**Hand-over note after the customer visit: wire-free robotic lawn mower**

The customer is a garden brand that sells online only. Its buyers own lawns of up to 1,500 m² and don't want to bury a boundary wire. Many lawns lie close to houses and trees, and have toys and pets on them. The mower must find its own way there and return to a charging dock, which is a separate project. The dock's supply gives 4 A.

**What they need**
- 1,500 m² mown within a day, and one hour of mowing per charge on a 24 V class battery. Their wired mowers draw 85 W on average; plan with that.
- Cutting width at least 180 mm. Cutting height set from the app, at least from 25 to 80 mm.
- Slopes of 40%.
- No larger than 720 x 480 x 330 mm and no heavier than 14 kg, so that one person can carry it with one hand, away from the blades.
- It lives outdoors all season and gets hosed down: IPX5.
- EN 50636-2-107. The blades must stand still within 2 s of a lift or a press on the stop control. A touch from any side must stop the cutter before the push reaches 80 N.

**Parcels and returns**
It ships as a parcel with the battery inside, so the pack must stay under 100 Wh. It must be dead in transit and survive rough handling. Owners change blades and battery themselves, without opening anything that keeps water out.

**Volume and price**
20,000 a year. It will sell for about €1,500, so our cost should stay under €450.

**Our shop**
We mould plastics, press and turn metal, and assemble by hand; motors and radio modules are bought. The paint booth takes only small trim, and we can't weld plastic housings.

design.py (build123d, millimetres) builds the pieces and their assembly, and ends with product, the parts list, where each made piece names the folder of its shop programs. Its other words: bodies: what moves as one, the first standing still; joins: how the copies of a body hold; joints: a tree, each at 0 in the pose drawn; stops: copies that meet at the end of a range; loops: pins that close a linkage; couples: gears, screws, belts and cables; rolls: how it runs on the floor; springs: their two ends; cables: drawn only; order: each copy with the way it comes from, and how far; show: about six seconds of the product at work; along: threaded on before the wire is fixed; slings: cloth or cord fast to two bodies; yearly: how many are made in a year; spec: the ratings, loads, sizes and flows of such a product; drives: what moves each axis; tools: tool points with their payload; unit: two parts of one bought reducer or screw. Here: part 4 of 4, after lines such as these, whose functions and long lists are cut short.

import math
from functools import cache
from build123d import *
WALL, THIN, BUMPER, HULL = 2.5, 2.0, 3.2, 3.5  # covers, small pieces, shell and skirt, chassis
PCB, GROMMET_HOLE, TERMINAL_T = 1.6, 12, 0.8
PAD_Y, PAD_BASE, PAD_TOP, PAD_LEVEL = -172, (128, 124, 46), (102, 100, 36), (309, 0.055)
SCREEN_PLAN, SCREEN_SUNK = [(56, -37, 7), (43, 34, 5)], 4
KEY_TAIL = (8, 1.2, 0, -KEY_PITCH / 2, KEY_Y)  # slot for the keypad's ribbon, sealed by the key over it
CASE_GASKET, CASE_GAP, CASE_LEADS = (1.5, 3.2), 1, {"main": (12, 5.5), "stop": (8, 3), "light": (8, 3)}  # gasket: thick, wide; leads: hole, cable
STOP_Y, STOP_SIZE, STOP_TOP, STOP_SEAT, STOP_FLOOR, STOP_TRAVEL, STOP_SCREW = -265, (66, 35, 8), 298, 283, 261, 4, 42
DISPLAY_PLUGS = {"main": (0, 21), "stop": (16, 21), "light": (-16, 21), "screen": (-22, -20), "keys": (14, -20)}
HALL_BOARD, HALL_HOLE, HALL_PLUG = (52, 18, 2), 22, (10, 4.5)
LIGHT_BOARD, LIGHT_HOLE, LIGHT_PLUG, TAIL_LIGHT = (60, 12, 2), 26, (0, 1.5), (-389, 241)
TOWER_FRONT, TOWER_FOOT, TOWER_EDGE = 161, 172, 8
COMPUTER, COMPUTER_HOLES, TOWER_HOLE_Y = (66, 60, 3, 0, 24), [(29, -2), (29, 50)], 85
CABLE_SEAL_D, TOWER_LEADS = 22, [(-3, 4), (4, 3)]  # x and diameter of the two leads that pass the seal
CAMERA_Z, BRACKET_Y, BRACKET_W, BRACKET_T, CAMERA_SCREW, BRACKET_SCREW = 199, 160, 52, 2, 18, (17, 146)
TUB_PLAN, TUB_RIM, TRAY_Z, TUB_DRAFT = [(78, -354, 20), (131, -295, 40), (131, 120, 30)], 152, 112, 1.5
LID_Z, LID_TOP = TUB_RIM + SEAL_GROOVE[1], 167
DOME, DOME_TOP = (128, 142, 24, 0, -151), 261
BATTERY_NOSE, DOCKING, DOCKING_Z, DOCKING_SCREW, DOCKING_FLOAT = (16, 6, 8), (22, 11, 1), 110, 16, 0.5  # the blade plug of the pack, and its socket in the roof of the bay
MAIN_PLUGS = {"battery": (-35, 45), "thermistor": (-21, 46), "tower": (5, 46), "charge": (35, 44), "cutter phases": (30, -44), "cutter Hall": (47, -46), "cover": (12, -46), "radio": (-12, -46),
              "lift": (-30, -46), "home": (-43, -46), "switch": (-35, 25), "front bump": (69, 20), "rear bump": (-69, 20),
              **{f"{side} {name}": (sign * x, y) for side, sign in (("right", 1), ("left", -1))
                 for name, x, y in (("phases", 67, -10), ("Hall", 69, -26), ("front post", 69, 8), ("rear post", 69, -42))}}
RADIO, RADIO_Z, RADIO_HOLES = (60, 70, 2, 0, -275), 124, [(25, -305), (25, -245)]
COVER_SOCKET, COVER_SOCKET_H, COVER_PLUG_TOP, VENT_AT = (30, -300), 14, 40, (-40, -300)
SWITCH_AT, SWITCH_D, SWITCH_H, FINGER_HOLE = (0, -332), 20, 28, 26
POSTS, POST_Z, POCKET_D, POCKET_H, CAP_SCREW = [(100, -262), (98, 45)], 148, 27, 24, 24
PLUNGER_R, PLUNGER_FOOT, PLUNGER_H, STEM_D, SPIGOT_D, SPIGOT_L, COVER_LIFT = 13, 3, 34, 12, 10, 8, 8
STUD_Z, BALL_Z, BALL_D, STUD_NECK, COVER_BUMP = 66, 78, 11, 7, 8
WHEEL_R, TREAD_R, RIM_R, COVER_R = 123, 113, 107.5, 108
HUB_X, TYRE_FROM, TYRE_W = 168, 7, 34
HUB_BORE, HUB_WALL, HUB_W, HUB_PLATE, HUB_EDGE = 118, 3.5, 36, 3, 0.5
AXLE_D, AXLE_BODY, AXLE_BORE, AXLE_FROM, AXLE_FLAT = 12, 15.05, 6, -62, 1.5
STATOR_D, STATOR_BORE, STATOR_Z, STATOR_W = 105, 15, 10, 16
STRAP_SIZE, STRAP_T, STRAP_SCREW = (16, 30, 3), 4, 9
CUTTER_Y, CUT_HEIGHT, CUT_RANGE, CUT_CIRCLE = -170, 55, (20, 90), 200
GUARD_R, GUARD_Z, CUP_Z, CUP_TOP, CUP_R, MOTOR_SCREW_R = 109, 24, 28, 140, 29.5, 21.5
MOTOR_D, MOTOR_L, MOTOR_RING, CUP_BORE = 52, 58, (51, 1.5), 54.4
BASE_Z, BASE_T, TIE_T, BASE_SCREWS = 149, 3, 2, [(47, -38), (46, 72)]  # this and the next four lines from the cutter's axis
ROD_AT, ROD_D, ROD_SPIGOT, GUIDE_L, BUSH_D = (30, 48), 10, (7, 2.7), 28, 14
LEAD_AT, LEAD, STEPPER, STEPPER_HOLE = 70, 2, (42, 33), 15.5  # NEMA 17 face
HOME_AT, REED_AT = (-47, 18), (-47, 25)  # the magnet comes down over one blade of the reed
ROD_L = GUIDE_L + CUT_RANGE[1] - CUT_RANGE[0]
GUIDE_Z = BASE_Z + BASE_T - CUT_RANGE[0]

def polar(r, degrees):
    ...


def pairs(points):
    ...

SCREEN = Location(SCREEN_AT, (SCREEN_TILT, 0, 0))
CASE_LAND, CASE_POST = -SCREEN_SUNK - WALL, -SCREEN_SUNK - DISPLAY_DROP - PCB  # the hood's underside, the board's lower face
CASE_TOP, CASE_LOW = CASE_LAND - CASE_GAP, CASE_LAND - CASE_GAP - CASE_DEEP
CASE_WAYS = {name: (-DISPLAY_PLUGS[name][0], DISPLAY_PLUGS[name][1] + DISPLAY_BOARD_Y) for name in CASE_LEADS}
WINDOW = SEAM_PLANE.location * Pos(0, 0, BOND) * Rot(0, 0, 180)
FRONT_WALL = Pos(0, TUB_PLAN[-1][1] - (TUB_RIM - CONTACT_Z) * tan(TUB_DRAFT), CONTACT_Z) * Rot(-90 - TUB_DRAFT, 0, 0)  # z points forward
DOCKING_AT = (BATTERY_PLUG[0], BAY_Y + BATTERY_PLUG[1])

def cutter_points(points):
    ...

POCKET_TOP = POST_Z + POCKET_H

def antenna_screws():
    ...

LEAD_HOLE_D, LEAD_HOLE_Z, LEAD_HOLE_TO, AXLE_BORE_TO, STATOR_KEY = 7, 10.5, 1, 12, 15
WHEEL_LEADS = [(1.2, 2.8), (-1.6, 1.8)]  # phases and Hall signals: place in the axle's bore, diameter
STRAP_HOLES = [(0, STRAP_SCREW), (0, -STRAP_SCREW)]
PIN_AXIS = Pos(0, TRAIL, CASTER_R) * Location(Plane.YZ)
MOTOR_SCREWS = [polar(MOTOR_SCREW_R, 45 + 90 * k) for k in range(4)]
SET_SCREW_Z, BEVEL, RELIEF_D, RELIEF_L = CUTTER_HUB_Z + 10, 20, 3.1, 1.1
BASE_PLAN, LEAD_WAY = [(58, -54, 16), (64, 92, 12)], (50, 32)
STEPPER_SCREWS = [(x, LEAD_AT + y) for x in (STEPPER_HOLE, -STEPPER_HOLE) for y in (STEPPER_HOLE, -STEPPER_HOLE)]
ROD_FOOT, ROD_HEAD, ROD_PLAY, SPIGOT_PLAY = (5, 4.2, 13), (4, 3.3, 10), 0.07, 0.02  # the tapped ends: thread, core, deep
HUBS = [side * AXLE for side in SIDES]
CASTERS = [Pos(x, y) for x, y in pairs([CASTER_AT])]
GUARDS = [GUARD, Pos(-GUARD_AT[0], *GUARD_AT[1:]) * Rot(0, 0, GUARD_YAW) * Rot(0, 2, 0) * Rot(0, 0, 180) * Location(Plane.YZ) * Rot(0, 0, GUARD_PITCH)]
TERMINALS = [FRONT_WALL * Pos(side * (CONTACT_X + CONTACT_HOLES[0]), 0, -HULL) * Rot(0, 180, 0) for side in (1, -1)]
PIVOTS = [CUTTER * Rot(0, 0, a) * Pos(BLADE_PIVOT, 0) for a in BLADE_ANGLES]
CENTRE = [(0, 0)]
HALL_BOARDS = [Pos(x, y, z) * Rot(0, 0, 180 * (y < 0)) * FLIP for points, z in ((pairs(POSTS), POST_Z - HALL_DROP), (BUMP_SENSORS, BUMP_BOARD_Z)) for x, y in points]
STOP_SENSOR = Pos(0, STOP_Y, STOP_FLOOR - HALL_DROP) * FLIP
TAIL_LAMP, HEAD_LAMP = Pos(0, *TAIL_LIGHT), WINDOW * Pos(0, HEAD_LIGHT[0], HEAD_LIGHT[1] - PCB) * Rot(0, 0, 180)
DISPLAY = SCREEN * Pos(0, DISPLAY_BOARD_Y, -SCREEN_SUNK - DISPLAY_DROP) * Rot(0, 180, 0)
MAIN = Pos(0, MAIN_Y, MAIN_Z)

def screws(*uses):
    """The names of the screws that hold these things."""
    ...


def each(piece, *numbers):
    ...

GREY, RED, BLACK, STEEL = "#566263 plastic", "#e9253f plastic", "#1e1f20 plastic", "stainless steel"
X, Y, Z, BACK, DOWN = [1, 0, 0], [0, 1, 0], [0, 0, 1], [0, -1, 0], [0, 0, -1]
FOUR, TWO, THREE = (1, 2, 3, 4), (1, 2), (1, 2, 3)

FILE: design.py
MADE = {  # name: material, finish
    "Hood": ("ASA", RED), "Right flap": ("ASA", RED), "Left flap": ("ASA", RED), "Centre panel": ("ASA", GREY), "Shell": ("ASA", GREY), "Skirt": ("ASA", GREY),
    "Silver band": ("ABS", "#aeb2b2 paint"), "Light strip": ("PC", "white plastic"), "Nose buffer": ("rubber EPDM", "black rubber"),
    "Right side guard": ("PP", BLACK), "Left side guard": ("PP", BLACK), "Guard insert": ("ASA", RED), "Display bezel": ("ASA", GREY),
    "Display case": ("ABS", BLACK), "Display gasket": ("foam", "#333333 foam"), "Light lens": ("PC", "clear"), "Camera baffle": ("foam", "#111111 foam"), "Cooling plate": ("aluminium 5052-H32", "aluminium"),
    "Stop key": ("ASA", RED), "Stop holder": ("acetal (POM)", BLACK), "Stop spring": ("stainless steel 304", STEEL),
    "Tower": ("ASA", GREY), "Tower window": ("PC", "#2a2b2c plastic"), "Heat spreader": ("aluminium 5052-H32", "aluminium"), "Camera bracket": ("aluminium 5052-H32", "aluminium"),
    "Tub": ("ABS", BLACK), "Lid": ("ABS", BLACK), "Battery hatch": ("ABS", BLACK), "Hatch gasket": ("foam", "#333333 foam"), "Battery pad": ("foam", "#333333 foam"),
    "Charging contact": ("phosphor bronze", "nickel"), "Main board": ("FR4", "green"), "Display board": ("FR4", "green"), "Hall board": ("FR4", "green"), "Light board": ("FR4", "green"),
    "Axle": ("stainless steel 303", STEEL), "Axle clamp": ("structural steel S355", "zinc steel"), "Axle strap": ("structural steel S355", "zinc steel"),
    "Hub shell": ("aluminium A380", "aluminium"), "Hub cover": ("aluminium A380", "aluminium"),
    "Rim": ("PP", BLACK), "Tyre": ("TPE", "#262627 rubber"), "Wheel cover": ("ASA", GREY), "Wheel star": ("ASA", RED),
    "Caster fork": ("PA6-GF30", BLACK), "Caster wheel": ("PA6", BLACK), "Caster stem": ("stainless steel 304", STEEL), "Caster pin": ("stainless steel 304", STEEL),
    "Caster sleeve": ("stainless steel 303", STEEL), "Caster keeper": ("galvanised steel DX51D", "zinc steel"),
    "Lift base": ("structural steel S355", "zinc steel"), "Tie plate": ("galvanised steel DX51D", "zinc steel"), "Guide rod": ("stainless steel 303", STEEL), "Motor cup": ("PBT-GF30", BLACK),
    "Cutter bellows": ("rubber EPDM", "black rubber"), "Blade guard": ("PP-GF30", BLACK), "Disc hub": ("aluminium 6061-T6", "aluminium"), "Cutting disc": ("PA6-GF30", BLACK),
    "Blade": ("stainless steel 420", STEEL), "Blade screw": ("stainless steel 304", STEEL),
    "Plunger": ("PA6", "white plastic"), "Post cap": ("acetal (POM)", BLACK), "Ball stud": ("acetal (POM)", "white plastic"), "Socket": ("TPU", BLACK), "Post bellows": ("rubber EPDM", "black rubber"),
    "Lift spring": ("stainless steel 304", STEEL), "Bend spring": ("stainless steel 304", STEEL)}


def thread(d, pitch, start, end, male=False):
    return {"male": male, "d": d, "pitch": pitch, "from": list(start), "to": list(end)}


def tapped(d, pitch, points, z0, z1):
    return [thread(d, pitch, (x, y, z0), (x, y, z1)) for x, y in points]


def unit(name, material, finish, grams, **more):
    return {"bought": name, "material": material, "finish": finish, "grams": grams, **more}


WHEEL_MOTOR = "frameless outer-rotor BLDC motor 105 x 16, 24 V 60 W, 3.5 Nm, with Hall sensors"
CUTTER_MOTOR = "BLDC motor 52 x 58, 24 V 100 W, 3000 rpm, with Hall sensors, thermistor and sealed bearings"
LIFT_MOTOR = "lead screw stepper NEMA 17, 24 V 10 W, 0.25 Nm, with Tr8x2 lead screw and flanged nut"
pieces = {name: {"folder": name.lower().replace(" ", "_"), "material": material, "finish": finish} for name, (material, finish) in MADE.items()}
pieces["Axle strap"]["threads"] = tapped(4, 0.7, STRAP_HOLES, 0, STRAP_T)
pieces["Guide rod"]["threads"] = tapped(5, 0.8, CENTRE, -ROD_SPIGOT[1], ROD_FOOT[2] - ROD_SPIGOT[1]) + tapped(4, 0.7, CENTRE, ROD_L, ROD_L - ROD_HEAD[2])
pieces["Blade screw"]["threads"] = [thread(4, 0.7, (0, 0, RELIEF_L), (0, 0, 7), True)]
pieces |= {
    "Wheel stator": unit(WHEEL_MOTOR, "steel", "copper", 640),
    "Wheel rotor": unit(WHEEL_MOTOR, "steel", "blackened steel", 260),
    "Cutter motor": unit(CUTTER_MOTOR, "aluminium", "black paint", 480, threads=tapped(4, 0.7, MOTOR_SCREWS, CUP_Z + 3, CUP_Z + 11)),
    "Cutter rotor": unit(CUTTER_MOTOR, "steel", "steel", 29),
    "Lift motor": unit(LIFT_MOTOR, "steel", "black paint", 190, threads=tapped(3, 0.5, [(x, y - LEAD_AT) for x, y in STEPPER_SCREWS], 0, -5.5)),
    "Lead screw": unit(LIFT_MOTOR, "steel", STEEL, 84),
    "Lead nut": unit(LIFT_MOTOR, "acetal", "white plastic", 3),
    "Battery": unit("Li-ion battery pack 6S1P 21700, 21.6 V 4 Ah, with protection board and thermistor", "ABS", "#2a62b8 plastic", 490),
    "Battery socket": unit("blind-mate blade socket, 3 poles, 30 V 20 A, floating panel mount", "PA6", BLACK, 6),
    "Main switch": unit("sealed round rocker switch M20, 24 V DC 20 A, IP67", "PA6", BLACK, 11, threads=[thread(SWITCH_D, 1.5, (0, 0, 0), (0, 0, 12), True)]),
    "Switch nut": unit("lock nut M20 x 1.5", "PA6", BLACK, 1, threads=[thread(SWITCH_D, 1.5, (0, 0, 0), (0, 0, 4))]),
    "Cover socket": unit("M12 panel connector, 6 poles, 30 V 2 A, IP67, with leads", "brass", "nickel", 16, threads=[thread(12, 1.5, (0, 0, 0), (0, 0, -8), True), thread(12, 1, (0, 0, 5), (0, 0, COVER_SOCKET_H), True)]),
    "Cover plug": unit("M12 cable plug, 6 poles, IP67, moulded on its lead", "TPU", BLACK, 14, threads=[thread(12, 1, (0, 0, 6), (0, 0, COVER_SOCKET_H))]),
    "Stop sensor": unit("potted linear Hall sensor 3.3 V, IP67, flange mount, with lead", "PA6", BLACK, 6),
    "Tail light": unit("potted LED module 5 V 0.8 W, white, IP67, with lead", "PC", "white plastic", 5),
    "Camera": unit("3D time-of-flight camera module 5 V 2 W", "aluminium", "black paint", 45, threads=tapped(3, 0.5, pairs([(CAMERA_SCREW, 0)]), 0, 7)),
    "Vision computer": unit("vision computer module 5 V 4 W", "aluminium", "#2b3a55 paint", 70, threads=tapped(3, 0.5, pairs(COMPUTER_HOLES), 0, 6)),
    "Radio module": unit("RTK receiver with long-range radio, 4G, Wi-Fi and Bluetooth, 5 V 2 W", "FR4", "#1f6b3a plastic", 40),
    "Satellite antenna": unit("active multi-band GNSS antenna 64 x 15", "ABS", "white plastic", 85, threads=tapped(3, 0.5, [(x, y - PAD_Y) for x, y in antenna_screws()], 0, 6)),
    "Screen": unit("3.2 inch colour display module 3.3 V 0.3 W with cover glass", "glass", "#111112 plastic", 32),
    "Key strip": unit("membrane keypad, 4 keys", "PET", "#111112 plastic", 3),
    "Home switch": unit("flat self-adhesive reed switch 24 V 0.1 A", "ABS", "white plastic", 2),
    "Vent membrane": unit("self-adhesive vent membrane 19 on a polyester ring", "PET", "white plastic", 0.2),
    "Guide bush": unit("sintered bronze bush 10 x 14 x 28, knurled outside for plastics", "bronze", "bronze", 14),
    "Shaft seal": unit("rotary shaft seal 12 x 22 x 5", "rubber NBR", "black rubber", 3),
    "Hub bearing inner ring": unit("sealed ball bearing 6001-2RS", "steel", "steel", 6), "Hub bearing outer ring": unit("sealed ball bearing 6001-2RS", "steel", "steel", 16),
    "Caster bearing inner ring": unit("sealed ball bearing 608-2RS", "steel", "steel", 3), "Caster bearing outer ring": unit("sealed ball bearing 608-2RS", "steel", "steel", 9),
    "Lid seal": unit("closed-cell EPDM sponge cord 4.5, joined to a ring", "foam", "#333333 foam", 11),
    "Grommet": unit("rubber grommet for a 12 mm hole", "rubber NBR", "black rubber", 0.5),
    "Cable seal": unit("slit two-hole sealing grommet for a 22 mm hole", "rubber EPDM", "black rubber", 3),
    "Cover lead seal": unit("slit sealing grommet for a 12 mm hole", "rubber EPDM", "black rubber", 0.7),
    "Lead seal": unit("slit sealing grommet for an 8 mm hole", "rubber EPDM", "black rubber", 0.4),
    "Catch washer": unit("large washer 5.3 x 30 x 1.5", "stainless steel 304", STEEL, 8),
    "Wave washer": unit("wave washer 12.2 x 16.5, 1.6 high when free, 40 N at 1 mm", "spring steel", "blackened steel", 0.3),
    "Contact sleeve": unit("brass spacer 4.2 x 6 x 3.5", "brass", "nickel", 0.4),
    "Motor spacer": unit("aluminium spacer 4.2 x 7 x 7", "aluminium", "aluminium", 0.5),
    "Axle plug": unit("two-hole cable sealing insert for a 6 mm bore", "rubber EPDM", "black rubber", 0.2),
    "Lead bush": unit("insulating cable bush 7 x 4", "PA6", "white plastic", 0.1),
    "Ring terminal": unit("ring terminal M4 for 1.5 mm2", "copper", "tin", 0.8),
    "Gland nut": unit("gland lock nut M12 x 1.5", "PA6", BLACK, 1, threads=[thread(12, 1.5, (0, 0, 0), (0, 0, 4))]),
    **{name: {"bought": size} for name, size in {
        "Axle O-ring": "ORING 9.5x1.5", "Hub O-ring": "ORING 126.5x1.5", "Cap O-ring": "ORING 27x2", "Contact O-ring": "ORING 6x1.5", "Antenna O-ring": "ORING 52x2", "Motor O-ring": "ORING 51x1.5",
        "Magnet": "MAGNET 6x3", "Bump magnet": "MAGNET 8x4", "Blade insert": "INSERT M4x6"}.items()},
    # Metric screws carry a locking patch, which also seals those that pass a wall of tub or tower; it is not drawn
    **{name: {"bought": size, "material": "stainless steel 304", "finish": STEEL} for name, size in {
        "Pin clip": "DIN6799 5", "Stem clip": "DIN6799 7", "Nut M4": "ISO4032 M4", "Washer M4": "ISO7089 M4", "Washer M5": "ISO7089 M5", "Cap screw M5x12": "ISO4762 M5x12",
        "Lock nut M3": "ISO10511 M3", "Set screw": "ISO4026 M4x5",
        **{f"Tapping screw {size}": f"TAPPING {size}" for size in ("3.9x13", "3.9x16", "3.9x19", "3.9x25", "2.9x9.5", "2.9x13")},
        **{f"Cap screw M4x{length}": f"ISO4762 M4x{length}" for length in (8, 10, 16)}, **{f"Pan screw M3x{length}": f"ISO7045 M3x{length}" for length in (6, 8)}}.items()}}


def share(names, n, of=2):
    """The n-th of equal shares of a list."""
    return names[(n - 1) * len(names) // of:n * len(names) // of]


def put(names, way=None, travel=20):
    return {"put": [names] if isinstance(names, str) else names, **({"from": list(way), "travel": travel} if way else {})}


def group(name, *steps):
    return {"group": name, "steps": list(steps)}


def axis_of(place, sign=1):
    return [round(sign * v, 4) for v in Plane(place).z_dir]


def bearing(kind, n):
    return [f"{kind} bearing inner ring-{n}", f"{kind} bearing outer ring-{n}"]


def wheel_steps(n):
    out, inward = axis_of(HUBS[n - 1]), axis_of(HUBS[n - 1], -1)
    return [group(f"hub shell {n}", put(f"Hub shell-{n}"), put(bearing("Hub", 2 * n), inward, 35), put(f"Wheel rotor-{n}", inward, 30)),
            group(f"hub cover {n}", put(f"Hub cover-{n}"), put(bearing("Hub", 2 * n - 1), out), put(f"Hub O-ring-{n}", out)),
            group(f"rim {n}", put(f"Rim-{n}"), {"put": [f"Tyre-{n}"], "in_place": "poured"}),  # the tyre is injected over the rim
            group(f"wheel cover {n}", put(f"Wheel cover-{n}"), put(f"Wheel star-{n}", out)),
            # A tube through the empty seal bore presses on the inner ring; the seal follows over a sleeve; a jig guides the magnets over the stator
            group(f"wheel {n}", put(f"Axle-{n}"), put(f"Lead bush-{n}", Z, 10), put(f"Axle plug-{n}", inward, 12), put(f"Wheel stator-{n}", out, 30), put(f"@hub cover {n}", inward, 75),
                  put(f"Shaft seal-{n}", inward, 65), put(f"Wave washer-{n}", out), put(f"@hub shell {n}", out, 35), put(share(screws("hubs"), n), inward),
                  put(f"@rim {n}", out, 45), put(f"@wheel cover {n}", out, 40), put(share(screws("wheels"), n), inward, 30), put(f"Axle O-ring-{n}", inward, 45)),
            put(f"Axle strap-{n}", Z, 50), put(f"@wheel {n}", out, 50), put(f"Axle clamp-{n}", Z, 40)]


def caster_steps(n):
    """The stem is pressed in while a tube through the open sleeve backs the lower inner ring; a flat punch then drives both rings of the upper bearing, with stem and sleeve backed."""
    return [group(f"sleeve {n}", put(f"Caster sleeve-{n}"), put(bearing("Caster", 2 * n - 1), DOWN)),
            group(f"caster {n}", put(f"Caster fork-{n}"), put(f"Caster stem-{n}", Z), put(f"Caster wheel-{n}", DOWN, 50), put(f"Caster pin-{n}", [-1, 0, 0], 45), put(f"Pin clip-{n}", BACK, 12)),
            put(f"@sleeve {n}", Z), put(f"@caster {n}", DOWN, 45), put(bearing("Caster", 2 * n), Z), put(f"Stem clip-{n}", [-1, 0, 0], 15)]


def post_steps(n):
    return [group(f"plunger {n}", put(f"Plunger-{n}"), put(f"Magnet-{n}", DOWN)), put(f"@plunger {n}", Z, 30), put(f"Lift spring-{n}", Z, 45)]


face = axis_of(SCREEN)
order = [
    put("Tub-1"), *wheel_steps(1), *wheel_steps(2), put(screws("straps", "clamps"), Z, 40),
    put("Main switch-1", DOWN, 35), put("Switch nut-1", Z, 30), put("Battery socket-1", Z), put(screws("battery socket"), Z),
    group("casters", put("Caster keeper-1"), *caster_steps(1), *caster_steps(2)), put("@casters", DOWN, 45), put(screws("keeper"), DOWN),
    put(each("Contact sleeve", *FOUR), axis_of(FRONT_WALL)), put(each("Contact O-ring", *FOUR), axis_of(FRONT_WALL)), put(each("Charging contact", *TWO), axis_of(FRONT_WALL)), put(screws("contacts"), axis_of(FRONT_WALL), 45),
    put(each("Ring terminal", *TWO) + each("Washer M4", *TWO), axis_of(FRONT_WALL, -1), 10), put(each("Nut M4", *FOUR), axis_of(FRONT_WALL, -1), 10),
    put("Cutter bellows-1", Z, 80),
    # The O-ring follows the motor: a tube pushes it over the motor's chamfer and down the cup's taper
    group("carriage", put("Motor cup-1"), put(each("Guide bush", *TWO), Z, 35), put("Magnet-6", DOWN), put(["Cutter motor-1", "Cutter rotor-1"], Z, 140), put("Motor O-ring-1", Z, 115)),
    group("cutter module", put("Lift base-1"), put("Grommet-1", Z), put(["Lift motor-1", "Lead screw-1"], DOWN, 100), put(screws("stepper"), Z), put("Home switch-1", Z), put(each("Guide rod", *TWO), Z),
          put(each("Washer M5", *TWO), DOWN), put(screws("rod feet"), DOWN), put("@carriage", Z, 120), put("Lead nut-1", Z, 60), put(screws("nut"), Z), put("Tie plate-1", Z), put(screws("rod heads"), Z)),
    put("@cutter module", Z, 110), put(screws("lift"), Z, 25),
    put("Main board-1", Z, 50), put(screws("main"), Z), put("Radio module-1", Z, 40), put(screws("radio"), Z), put("Lid seal-1", Z),
    group("window", put("Tower window-1"), put("Light lens-1", axis_of(WINDOW, -1)), put("Light board-1", axis_of(WINDOW, -1)), put(screws("head light"), axis_of(WINDOW, -1))),
    group("tower", put("Heat spreader-1"), put("Cable seal-1", Z), put("Vision computer-1", Z), put(screws("computer"), DOWN), put("Camera bracket-1", Z), put(screws("bracket"), DOWN), put(each("Lock nut M3", *TWO), Z),
          put("Camera-1", Y), put(screws("camera"), BACK), put("Camera baffle-1", Y), put("Tower-1", [0, -0.1, 1], 90), put("@window", Y, 30)),
    group("lid", put("Lid-1"), put(each("Hall board", *FOUR, 5, 6), DOWN), put(screws("halls"), DOWN), put("Antenna O-ring-1", Z), put("Satellite antenna-1", Z), put(screws("antenna"), DOWN),
          put("Cover socket-1", Z), put("Gland nut-1", DOWN), put("Cable seal-2", Z), put("Vent membrane-1", Z), put(each("Cap O-ring", *FOUR), Z), *(step for n in FOUR for step in post_steps(n)),
          put(each("Post cap", *FOUR), Z, 40), put(screws("caps"), Z), put(each("Bend spring", *FOUR), Z), put(each("Ball stud", *FOUR), Z), put(each("Post bellows", *FOUR), Z, 60),
          put("@tower", Z), put(screws("tower"), Z)),
    put("@lid", Z, 125), put(screws("lid"), Z), put("Cover plug-1", Z),  # the leads of the lid are plugged in while it is held up
    put("Disc hub-1", DOWN), put("Set screw-1", Y, 10), put("Blade guard-1", DOWN, 30), put(each("Motor spacer", *FOUR), DOWN, 35), put("Cooling plate-1", DOWN, 30), put(screws("motor"), DOWN, 30),
    group("disc", put("Cutting disc-1"), put(each("Blade insert", *THREE), DOWN)), put("@disc", DOWN), put(screws("disc"), DOWN), put(each("Blade", *THREE), DOWN), put(each("Blade screw", *THREE), DOWN),
    group("key", put("Stop key-1"), put("Magnet-5", DOWN)),
    group("panel", put("Centre panel-1"), put("@key", DOWN, 35), put("Stop spring-1", DOWN, 35), put("Stop holder-1", DOWN, 35), put(screws("holder"), DOWN), put("Stop sensor-1", DOWN), put(screws("stop"), DOWN)),
    group("bezel", put("Display bezel-1"), put("Screen-1", axis_of(SCREEN, -1)), put("Key strip-1", face)),
    group("shell", put("Shell-1"), put("Silver band-1", BACK, 60), put("Nose buffer-1", Y), put("Bump magnet-1", DOWN), put("Tail light-1", Z), put(screws("tail light"), Z), put("Light strip-1", Z)),
    group("case", put("Display case-1"), put(["Cover lead seal-1", *each("Lead seal", *TWO)], face), put("Display gasket-1", face), put("Vent membrane-2", axis_of(SCREEN, -1))),
    group("skirt", put("Skirt-1"), put("Bump magnet-2", DOWN), *(step for n, side in ((1, "Right"), (2, "Left")) for step in (
        put(f"{side} side guard-1", axis_of(GUARDS[n - 1])), put(f"Guard insert-{n}", axis_of(GUARDS[n - 1])), put(share(screws("guards"), n), axis_of(GUARDS[n - 1], -1))))),
    group("cover", put("Hood-1"), put("@panel", Z, 40), put(["Right flap-1", "Left flap-1"], Z), put(screws("inlays"), DOWN), put("@bezel", Z), put("Display board-1", axis_of(SCREEN, -1)),
          put("@case", axis_of(SCREEN, -1), 25), put(screws("display"), axis_of(SCREEN, -1), 30), put(each("Socket", *FOUR), DOWN), put(screws("sockets"), DOWN), put("@shell", DOWN, 110), put(screws("shell"), DOWN, 50),
          put("@skirt", DOWN, 70), put(screws("skirt"), DOWN, 65)),
    {"put": ["@cover"], "path": [[0, 0, 50], [0, 18, 14], [0, 0, 170]]},  # its nose is led round the tower
    put(each("Catch washer", *FOUR), DOWN), put(screws("catches"), DOWN, 25),
    put("Battery pad-1", DOWN, 50), put("Battery-1", DOWN, 55), group("hatch", put("Battery hatch-1"), put("Hatch gasket-1", Z)), put("@hatch", DOWN), put(screws("hatch"), DOWN)]

bodies = {"chassis": ["Tub-1"]}
joints, joins = [], []
for n, side in ((1, "right"), (2, "left")):
    rings = 2 * n - 1, 2 * n
    bodies[f"{side} wheel"] = [*(f"{piece}-{n}" for piece in ("Hub shell", "Hub cover", "Wheel rotor", "Shaft seal", "Hub O-ring", "Rim", "Tyre", "Wheel cover", "Wheel star")),
                               *each("Hub bearing outer ring", *rings), *share(screws("hubs"), n), *share(screws("wheels"), n)]
    bodies[f"{side} caster"] = [*(f"{piece}-{n}" for piece in ("Caster fork", "Caster stem", "Caster pin", "Pin clip", "Stem clip")), *each("Caster bearing inner ring", *rings)]
    bodies[f"{side} caster wheel"] = [f"Caster wheel-{n}"]
    joints += [{"name": f"{side} wheel", "type": "hinge", "on": "chassis", "moves": f"{side} wheel", "at": list((HUBS[n - 1] * Pos(0, 0, HUB_W / 2)).position), "axis": X},
               {"name": f"{side} swivel", "type": "hinge", "on": "chassis", "moves": f"{side} caster", "at": list((CASTERS[n - 1] * Pos(0, 0, TRAY_Z)).position), "axis": Z},
               {"name": f"{side} caster wheel", "type": "hinge", "on": f"{side} caster", "moves": f"{side} caster wheel", "at": list((CASTERS[n - 1] * PIN_AXIS).position), "axis": X}]
    joins += [[f"Wheel stator-{n}", f"Axle-{n}", "press"], [f"Wheel rotor-{n}", f"Hub shell-{n}", "glue"], [f"Shaft seal-{n}", f"Hub cover-{n}", "press"], [f"Tyre-{n}", f"Rim-{n}", "overmould"],
              [f"Hub bearing outer ring-{rings[0]}", f"Hub cover-{n}", "press"], [f"Hub bearing outer ring-{rings[1]}", f"Hub shell-{n}", "press"], [f"Wheel star-{n}", f"Wheel cover-{n}", "glue"],
              # The inner journal of the axle and those of the stem are k5, and shaft seal and lead bush are sold oversize; all are drawn at their nominal size
              [f"Hub bearing inner ring-{rings[0]}", f"Axle-{n}", "press"], *([ring, f"Caster sleeve-{n}", "press"] for ring in each("Caster bearing outer ring", *rings)),
              *([ring, f"Caster stem-{n}", "press"] for ring in each("Caster bearing inner ring", *rings)), [f"Caster stem-{n}", f"Caster fork-{n}", "press"],
              [f"Lead bush-{n}", f"Axle-{n}", "press"], [f"Axle plug-{n}", f"Axle-{n}", "press"], [f"Pin clip-{n}", f"Caster pin-{n}", "snap"], [f"Stem clip-{n}", f"Caster stem-{n}", "snap"], [f"Guide bush-{n}", "Motor cup-1", "press"]]
bodies |= {
    "carriage": ["Motor cup-1", "Cutter motor-1", "Motor O-ring-1", "Blade guard-1", "Lead nut-1", "Magnet-6", "Cutter bellows-1", "Cooling plate-1", *each("Motor spacer", *FOUR), *each("Guide bush", *TWO), *screws("nut", "motor")],
    "lead screw": ["Lead screw-1"],
    "disc": ["Cutter rotor-1", "Disc hub-1", "Set screw-1", "Cutting disc-1", *each("Blade insert", *THREE), *each("Blade screw", *THREE), *screws("disc")],
    **{f"blade {n}": [f"Blade-{n}"] for n in THREE},
    "plungers": [*each("Plunger", *FOUR), *each("Magnet", *FOUR), *each("Bend spring", *FOUR)],
    **{f"stud {n}": [f"Ball stud-{n}"] for n in FOUR},
    "cover": [*(f"{piece}-1" for piece in ("Hood", "Centre panel", "Right flap", "Left flap", "Shell", "Skirt", "Silver band", "Light strip", "Nose buffer", "Right side guard", "Left side guard", "Display bezel",
                                           "Screen", "Key strip", "Display board", "Stop holder", "Stop spring", "Stop sensor", "Tail light", "Display case", "Display gasket", "Cover lead seal")),
              "Vent membrane-2", *each("Lead seal", *TWO), *each("Bump magnet", *TWO), *each("Catch washer", *FOUR), *each("Guard insert", *TWO), *each("Socket", *FOUR),
              *screws("catches", "shell", "guards", "skirt", "inlays", "sockets", "holder", "stop", "display", "tail light")],
    "stop key": ["Stop key-1", "Magnet-5"]}
BEND_Z = POST_Z + (PLUNGER_H + STUD_Z) / 2
BEND = round(math.degrees(math.asin(COVER_BUMP / (POST_Z + BALL_Z - BEND_Z))))
HEIGHTS = [h - CUT_HEIGHT for h in CUT_RANGE]
posts = pairs(POSTS)
joints += [
    {"name": "height", "type": "slide", "on": "chassis", "moves": "carriage", "at": [ROD_AT[0], CUTTER_Y + ROD_AT[1], CUT_HEIGHT + GUIDE_Z + GUIDE_L / 2], "axis": Z, "range": HEIGHTS},
    {"name": "lead screw", "type": "hinge", "on": "chassis", "moves": "lead screw", "at": [0, CUTTER_Y + LEAD_AT, BASE_Z - 15], "axis": Z},
    {"name": "cutter", "type": "hinge", "on": "carriage", "moves": "disc", "at": [0, CUTTER_Y, CUT_HEIGHT + CUP_Z + 25], "axis": Z},
    *({"name": f"blade {n}", "type": "hinge", "on": "disc", "moves": f"blade {n}", "at": list(PIVOTS[n - 1].position + Vector(0, 0, 0.3)), "axis": Z, "holds_by": "load"} for n in THREE),
    # The four plungers slide each on its own, so that one corner of the cover can lift; here they share one slide
    {"name": "cover lift", "type": "slide", "on": "chassis", "moves": "plungers", "at": [*posts[0], POCKET_TOP - 5], "axis": Z, "range": [0, COVER_LIFT]},
    # The springs bend every way and all four sockets are balls; only the bump fore and aft is listed, with one socket as a hinge
    *({"name": "cover bump" if n == 1 else f"post {n}", "type": "hinge", "on": "plungers", "moves": f"stud {n}", "at": [*posts[n - 1], BEND_Z], "axis": X, "range": [-BEND, BEND], "flexes": f"Bend spring-{n}"} for n in FOUR),
    {"name": "socket", "type": "hinge", "on": "stud 1", "moves": "cover", "at": [*posts[0], POST_Z + BALL_Z], "axis": X, "range": [-BEND, BEND]},
    {"name": "stop key", "type": "slide", "on": "cover", "moves": "stop key", "at": [0, STOP_Y, STOP_FLOOR + 11], "axis": Z, "range": [-STOP_TRAVEL, 0]}]
joins += [
    *([f"Magnet-{n}", f"Plunger-{n}", "glue"] for n in FOUR), ["Magnet-5", "Stop key-1", "glue"], ["Magnet-6", "Motor cup-1", "glue"],
    ["Bump magnet-1", "Shell-1", "glue"], ["Bump magnet-2", "Skirt-1", "glue"],  # all with the same pole down
    *([f"Bend spring-{n}", f"{piece}-{n}", "press"] for n in FOUR for piece in ("Plunger", "Ball stud")),  # twisted on until the last coil snaps into the neck
    *([name, "Cutting disc-1", "press"] for name in each("Blade insert", *THREE)),  # knurled, and melted in
    ["Display bezel-1", "Hood-1", "glue"], ["Screen-1", "Display bezel-1", "glue"], ["Light lens-1", "Tower window-1", "glue"],
    ["Tower window-1", "Tower-1", "glue"], ["Tower window-1", "Heat spreader-1", "glue"], ["Tower-1", "Heat spreader-1", "glue"],  # a bead of sealant
    # The rest are held by acrylic tape or their own adhesive back
    ["Silver band-1", "Shell-1", "glue"], ["Nose buffer-1", "Shell-1", "glue"], ["Key strip-1", "Display bezel-1", "glue"], ["Display gasket-1", "Display case-1", "glue"], ["Camera baffle-1", "Camera-1", "glue"],
    ["Vent membrane-1", "Lid-1", "glue"], ["Vent membrane-2", "Display case-1", "glue"], ["Home switch-1", "Lift base-1", "glue"], ["Battery pad-1", "Tub-1", "glue"], ["Hatch gasket-1", "Battery hatch-1", "glue"]]


def lead(d, finish, *points):
    """A cable through (point, direction) on the chassis, or (point, direction, body)."""
    return {"d": d, "finish": f"{finish} rubber", "through": [[(body or ["chassis"])[0], [round(v, 2) for v in Vector(point)], [round(v, 3) for v in Vector(way).normalized()]] for point, way, *body in points]}


def local(place, point, way, *body):
    return (place * Pos(point)).position, (place * Pos(way)).position - place.position, *body


def main_plug(name, aside=0):
    x, y = MAIN_PLUGS[name]
    return local(MAIN, (x + aside, y, PCB + (10 if name in ("battery", "charge", "switch", "tower", "cover", "lift") or "phases" in name else 6)), Z)


def hall_plug(n, *body):
    return local(HALL_BOARDS[n - 1], (HALL_PLUG[0], HALL_PLUG[1] + 2.5, PCB + 1.5), BACK, *body)


def display_way(name):
    """From a plug of the display board out through its grommet."""
    return [local(SCREEN, (*CASE_WAYS[name], z), DOWN, "cover") for z in (CASE_POST - 4, CASE_LOW - 3)]


def service_loop(x, y, z, r, start, way=1, quarters=4):
    """Spare length for lifting the lid: a level coil that begins at the angle "start" and climbs over itself."""
    angles = [start + way * 90 * k for k in range(quarters + 1)]
    return [(Vector(x, y, z + 1.5 * k) + Vector(polar(r, a)), Vector(polar(way, a + 90))) for k, a in enumerate(angles)]


def wheel_leads(side, s):
    """Phases (three FEP cores of 0.5 mm2) and Hall signals lie side by side in the axle's bore; their crimped contacts are threaded first and then latched into the plugs."""
    def axle(y):
        along = [((s * (HUB_X + z), s * y, WHEEL_R), (s, 0, 0)) for z in (AXLE_FROM - 2, AXLE_FROM + 12)]
        y *= s
        return [*along, ((s * (HUB_X + LEAD_HOLE_Z - 8), y, WHEEL_R - 0.8), (s, 0, 0)), ((s * (HUB_X + LEAD_HOLE_Z + 0.8), y, WHEEL_R + 8), Z), ((s * (HUB_X + STATOR_Z + 2), y, WHEEL_R + 31), Z)]

    (phases_y, phases_d), (hall_y, hall_d) = WHEEL_LEADS
    return [lead(phases_d, "black", main_plug(f"{side} phases"), ((s * 75, 15, 140), (s, -1, 0)), *axle(phases_y)),
            lead(hall_d, "grey", main_plug(f"{side} Hall"), ((s * 77, 3, 133), (s, -0.5, 0)), *axle(hall_y))]


def cutter_lead(name, d, finish, aside):
    """Up through the lift base, and over the motor cup's rim in a loop that rolls through the whole stroke."""
    (x, y), (start, up) = cutter_points([LEAD_WAY])[0], main_plug(name)
    return lead(d, finish, (start, up), ((start.X + 4, -28, 143), (0.3, -1, 0)), ((57 - aside, -100, 134 + 2 * aside), BACK), ((x, y + aside, BASE_Z), Z), ((x, y + aside, BASE_Z + 8), Z),
                ((x, y + aside, CUT_HEIGHT + CUP_TOP + 8), Z), ((32, CUTTER_Y + 13 + aside, CUT_HEIGHT + CUP_TOP + 35), (-1, -1, 0), "carriage"), ((14, CUTTER_Y - 5 + aside, CUT_HEIGHT + CUP_TOP + 8), DOWN, "carriage"),
                ((14, CUTTER_Y - 5 + aside, CUT_HEIGHT + CUP_Z + 3 + MOTOR_L), DOWN, "carriage"))


# Rails: 24 V (21.6 nominal), 4 A mean, from the battery through its socket, a 15 A fuse and the main switch. The dock charges with 4 A through the contacts,
# a 7 A fuse, a transistor that the controller opens when the pack is full, cold or hot, and a diode.
# Wheel rail (24 V, 11 A peak) and cutter rail (24 V, 7 A peak): a relay each. 5 V, 3 A from a step-down converter, which battery and dock feed through a diode each; 3.3 V, 0.8 A from a regulator on main and display board.
# Wheel motors (limited to 5 A) and cutter motor (limited to 7 A): an 8 A driver each on the main board, by a phase lead and a Hall lead, which also has the cutter's thermistor.
# Lift motor (0.6 A): stepper driver on the wheel rail, by the lift lead; its home switch: controller input, by the home lead.
# Stop key (by its sensor, the stop lead and the cover lead) and the four post sensors (a lead each): comparators and a latch on the main board, which drop both relays
# until the controller arms it again. The wheels' windings are then shorted, and the cutter brakes into a resistor. The two bump sensors (a lead each) drop the cutter's relay.
# All seven are controller inputs too. Vision computer with camera, and head light: tower plug. Radio module with antenna: radio plug.
# Display board with screen, keys, buzzer and tail light: cover plug, by the sealed connector in the lid.
pack = Vector(DOCKING_AT[0], DOCKING_AT[1] + DOCKING[1] / 2, DOCKING_Z - 1.5)
through_seal = [[((x, TOWER_HOLE_Y, z), Z) for z in (LID_TOP - 6, TOWER_FOOT + 6)] for x, d in TOWER_LEADS]
lugs = [local(terminal, (0, -11, 1.8), Y) for terminal in TERMINALS]
cables = [
    *(lead(3, colour, (pack + Vector(dx, 0, 0), Y), ((pack.X + dx, 90, pack.Z), Y), ((pack.X + pin, 105, 127), Z), ((pack.X + pin, 92, 141), BACK), (main_plug("battery", pin)[0], DOWN))
      for colour, dx, pin in (("black", -5, -2.5), ("red", 0, 2.5))),
    lead(2, "white", (pack + Vector(5, 0, 0), Y), ((-21, 88, pack.Z), Y), ((-21, 96, 122), Z), ((-21, 88, 132), BACK), (main_plug("thermistor")[0], DOWN)),
    *(lead(3, "red", main_plug("switch", 2.5 * s), ((-42 + 2.5 * s, 40, 143), (-0.5, -1, 0)), ((-79 + 2 * s, -55, 130), BACK), ((-79 + 2 * s, -225, 129), BACK), ((-52 + 2 * s, -278, 137), (0.6, -1, 0.3)),
           ((-16 + 3 * s, -314, 154), (0.8, -1, 0)), ((SWITCH_AT[0] + 4 * s, SWITCH_AT[1], TRAY_Z + SWITCH_H), DOWN)) for s in (1, -1)),
    lead(2.5, "red", main_plug("charge", 2), ((37, 99, 153), Y), lugs[0]),

    lead(2.5, "black", main_plug("charge", -2), ((15, 94, 147), (-1, 0.2, 0)), ((-22, 99, 150), (-1, 0.25, 0)), lugs[1]),
    *wheel_leads("right", 1), *wheel_leads("left", -1), cutter_lead("cutter phases", 4, "black", 2), cutter_lead("cutter Hall", 2.5, "grey", -2),
    lead(3, "black", main_plug("lift"), ((-28, -25, 139), BACK), ((0, CUTTER_Y + LEAD_AT + STEPPER[0] / 2, 127), BACK)),
    lead(2, "grey", main_plug("home"), ((-52, -50, 155), BACK), ((-54, -105, BASE_Z + BASE_T + 1.5), BACK), ((REED_AT[0], CUTTER_Y + REED_AT[1] + 11, BASE_Z + BASE_T + 1.5), BACK)),
    *(lead(3, "black", main_plug(f"{side} rear post"), ((s * 76, -24, 136), (s * 0.3, -1, 0)), *service_loop(s * 104, -120, 134, 17, 90 + 90 * s, s), hall_plug(n)) for n, side, s in ((1, "right", 1), (2, "left", -1))),
    *(lead(3, "black", main_plug(f"{side} front post"), ((s * 69, 26, 143), BACK), *service_loop(s * 88, -42, 145, 16, 90 + 90 * s, s, 2), ((s * 98 + HALL_PLUG[0], 10, 141), Y), hall_plug(n))
      for n, side, s in ((3, "right", 1), (4, "left", -1))),
    lead(3, "black", main_plug("front bump"), ((57, 54, 141), (-1, 0, 0)), *service_loop(42, 32, 143, 22, 90, 1, 3), ((66, 62, 151), (0.3, 1, 0)), ((92, 84, 157.5), (0.2, 1, 0.2)), hall_plug(5)),
    lead(3, "black", main_plug("rear bump"), ((-62, 38, 148), BACK), ((-82, -70, 153), BACK), *service_loop(-102, -195, 146, 18, 0, -1), ((-69, -250, 153), BACK), ((-68, -300, 159), BACK), hall_plug(6)),
    lead(3, "black", main_plug("radio"), ((-24, -28, 143), (-1, -1, 0)), ((-62, -80, 139), BACK), ((-62, -225, 139), BACK), ((-37, -270, 143), (1, -0.5, 0)), ((-25, RADIO[4], RADIO_Z + 7), DOWN)),
    lead(2.8, "black", ((0, PAD_Y, DOME_TOP), DOWN), ((0, PAD_Y - 12, DOME_TOP - 13), BACK), ((0, -212, 232), DOWN), ((0, -212, 169), DOWN), ((0, -225, 157.5), BACK), ((14, -248, 153), (0.3, -1, -0.3)),
         *service_loop(-8, -268, 145, 23, 0, -1, 3), ((0, -255, RADIO_Z + 6), DOWN)),
    lead(4, "black", main_plug("tower", -1), ((4, 64, 141), BACK), *service_loop(-18, 30, 143, 24, 0, -1, 2), ((-26, 66, 147), (1, 1, 0)), *through_seal[0], ((-7, 67, 200), (-0.4, -1, 0)), ((-14, 49, TOWER_FOOT + 12), DOWN)),
    lead(3, "black", main_plug("tower", 4), ((10, 66, 138), BACK), *service_loop(-14, 22, 148, 27, 0, -1, 2), ((-16, 62, 152), (1, 1, 0)), *through_seal[1], ((0, 120, 212), (0, 1, 0.4)), ((0, 157, 218), Y),
         local(HEAD_LAMP, (LIGHT_PLUG[0], LIGHT_PLUG[1] + 2.5, PCB + 1.5), BACK)),
    lead(1, "white", ((14, 49, TOWER_FOOT + 12), Z), ((10, 80, CAMERA_Z), Y), ((0, BRACKET_Y - 8, CAMERA_Z), Y), ((0, BRACKET_Y, CAMERA_Z), Y)),
    lead(4, "black", main_plug("cover"), ((24, -32, 153), (1, -1, 0)), ((70, -85, 143), BACK), *service_loop(98, -195, 137, 22, 180), ((66, -250, 139), BACK), ((44, -289, 139), (-1, -1, 0)), ((*COVER_SOCKET, LID_TOP - 8), Z)),
    lead(CASE_LEADS["main"][1], "black", *(((*COVER_SOCKET, LID_TOP + z), Z) for z in (COVER_SOCKET_H, COVER_PLUG_TOP)), ((30, -280, 230), Y), ((12, -250, 222), (-1, 0.5, -0.4)), ((-40, -262, 203), (-0.7, -1, -0.2)),  # a loop, so that the cover can be lifted and unplugged
         ((-30, -304, 203), (1, -0.6, 0.1)), ((0, -315, 228), (0.1, -0.3, 1), "cover"), *((point, -way, body) for point, way, body in reversed(display_way("main")))),
    lead(3, "black", *display_way("stop"), ((-10, -303, 241), (0.4, 1, 0), "cover"), local(STOP_SENSOR, (0, HALL_BOARD[1] / 2, 3), BACK, "cover")),
    lead(3, "black", *display_way("light"), ((16, -335, 231), BACK, "cover"), ((12, -364, 230), BACK, "cover"), ((11, -376, 234.5), (0, -0.7, 1), "cover"),
         local(TAIL_LAMP, (10, LIGHT_BOARD[1] / 2, 1.5), (0, -1, 1), "cover")),
    *(lead(0.3, "orange", local(SCREEN, start, way, "cover"), local(SCREEN, (start[0], -27, -9), BACK, "cover"), local(SCREEN, (-x, -32.5, -13), DOWN, "cover"), local(DISPLAY, (x, y - 4, PCB + 1), Y, "cover"))
      for (x, y), start, way in ((DISPLAY_PLUGS["screen"], (-DISPLAY_PLUGS["screen"][0], -17.5, -7), BACK), (DISPLAY_PLUGS["keys"], (*KEY_TAIL[3:], THIN - SCREEN_SUNK), DOWN)))]

product = {
    "name": "Wire-free robotic lawn mower",
    "yearly": 20000,
    "pieces": pieces,
    "bodies": bodies,
    "joins": joins,
    "joints": joints,
    "loops": [{"between": [f"stud {n}", "cover"], "at": [*posts[n - 1], POST_Z + BALL_Z], "axis": X, "type": "ball"} for n in (2, 3, 4)],
    "stops": [{"joint": "height", "at": HEIGHTS[0], "between": ["Motor cup-1", "Lift base-1"]}, {"joint": "height", "at": HEIGHTS[1], "between": ["Motor cup-1", "Tie plate-1"]},
              {"joint": "cover lift", "at": 0, "between": ["Plunger-1", "Lid-1"]}, {"joint": "cover lift", "at": COVER_LIFT, "between": ["Catch washer-1", "Tub-1"]},
              *({"joint": "cover bump", "at": end, "between": ["Shell-1", "Tub-1"]} for end in (-BEND, BEND)),
              {"joint": "stop key", "at": 0, "between": ["Stop key-1", "Centre panel-1"]}, {"joint": "stop key", "at": -STOP_TRAVEL, "between": ["Stop key-1", "Stop holder-1"]}],
    "couples": [{"follows": "lead screw", "drive": "height", "ratio": -360 / LEAD, "between": ["Lead screw-1", "Lead nut-1"], "unit": True}],
    "springs": [*({"copy": f"Lift spring-{n}", "from": ["plungers", [*posts[n - 1], POST_Z + PLUNGER_FOOT]], "to": ["chassis", [*posts[n - 1], POCKET_TOP]]} for n in FOUR),
                *({"copy": f"Bend spring-{n}", "from": ["plungers", [*posts[n - 1], POST_Z + PLUNGER_H]], "to": [f"stud {n}", [*posts[n - 1], POST_Z + STUD_Z]]} for n in FOUR),
                {"copy": "Stop spring-1", "from": ["cover", [0, STOP_Y, STOP_FLOOR]], "to": ["stop key", [0, STOP_Y, STOP_TOP - THIN]]}],
    # The bellows are rubber that folds, fast at both ends; they stop nothing
    "slings": [["Cutter bellows-1", "chassis", "carriage"], *([f"Post bellows-{n}", "chassis", f"stud {n}"] for n in FOUR)],
    "drives": [*({"joint": f"{side} wheel", "by": [f"Wheel stator-{n}", f"Wheel rotor-{n}"], "rated": 3.5, "peak": 7, "speed": 280} for n, side in ((1, "right"), (2, "left"))),
               {"joint": "cutter", "by": ["Cutter motor-1", "Cutter rotor-1"], "rated": 0.3, "peak": 0.4, "speed": 18000},
               {"joint": "height", "by": ["Lift motor-1", "Lead screw-1"], "rated": 150, "peak": 200, "speed": 5}],
    "tools": [{"on": "Cutting disc-1", "at": [0, CUTTER_Y, CUT_HEIGHT], "payload_kg": 0}],
    "rolls": {"along": Y, "wheels": [["right wheel", "Tyre-1"], ["left wheel", "Tyre-2"], ["right caster wheel", "Caster wheel-1"], ["left caster wheel", "Caster wheel-2"]]},
    "cables": cables,  # a lead with several cores is drawn as one cable
    "order": order,
    "show": [{"move": {"height": HEIGHTS[1]}, "seconds": 0.8}, {"light": True, "seconds": 0.2}, {"move": {"height": HEIGHTS[0], "cutter": 1080}, "seconds": 1.2},
             {"move": {"roll": -500, "cutter": 3600}, "seconds": 2, "steady": True}, {"move": {"right swivel": 180, "left swivel": -180, "cutter": 4320}, "seconds": 0.5},
             {"move": {"roll": 0, "cutter": 6480}, "seconds": 1.6, "steady": True}, {"move": {"cover bump": BEND}, "seconds": 0.3}, {"move": {"cover bump": 0, "stop key": -STOP_TRAVEL}, "seconds": 0.4}],
    "spec": {"grams": 12000, "volts": 24, "watts": 85, "ip": 5, "run_hours": 1},  # watts: the mean while mowing
}
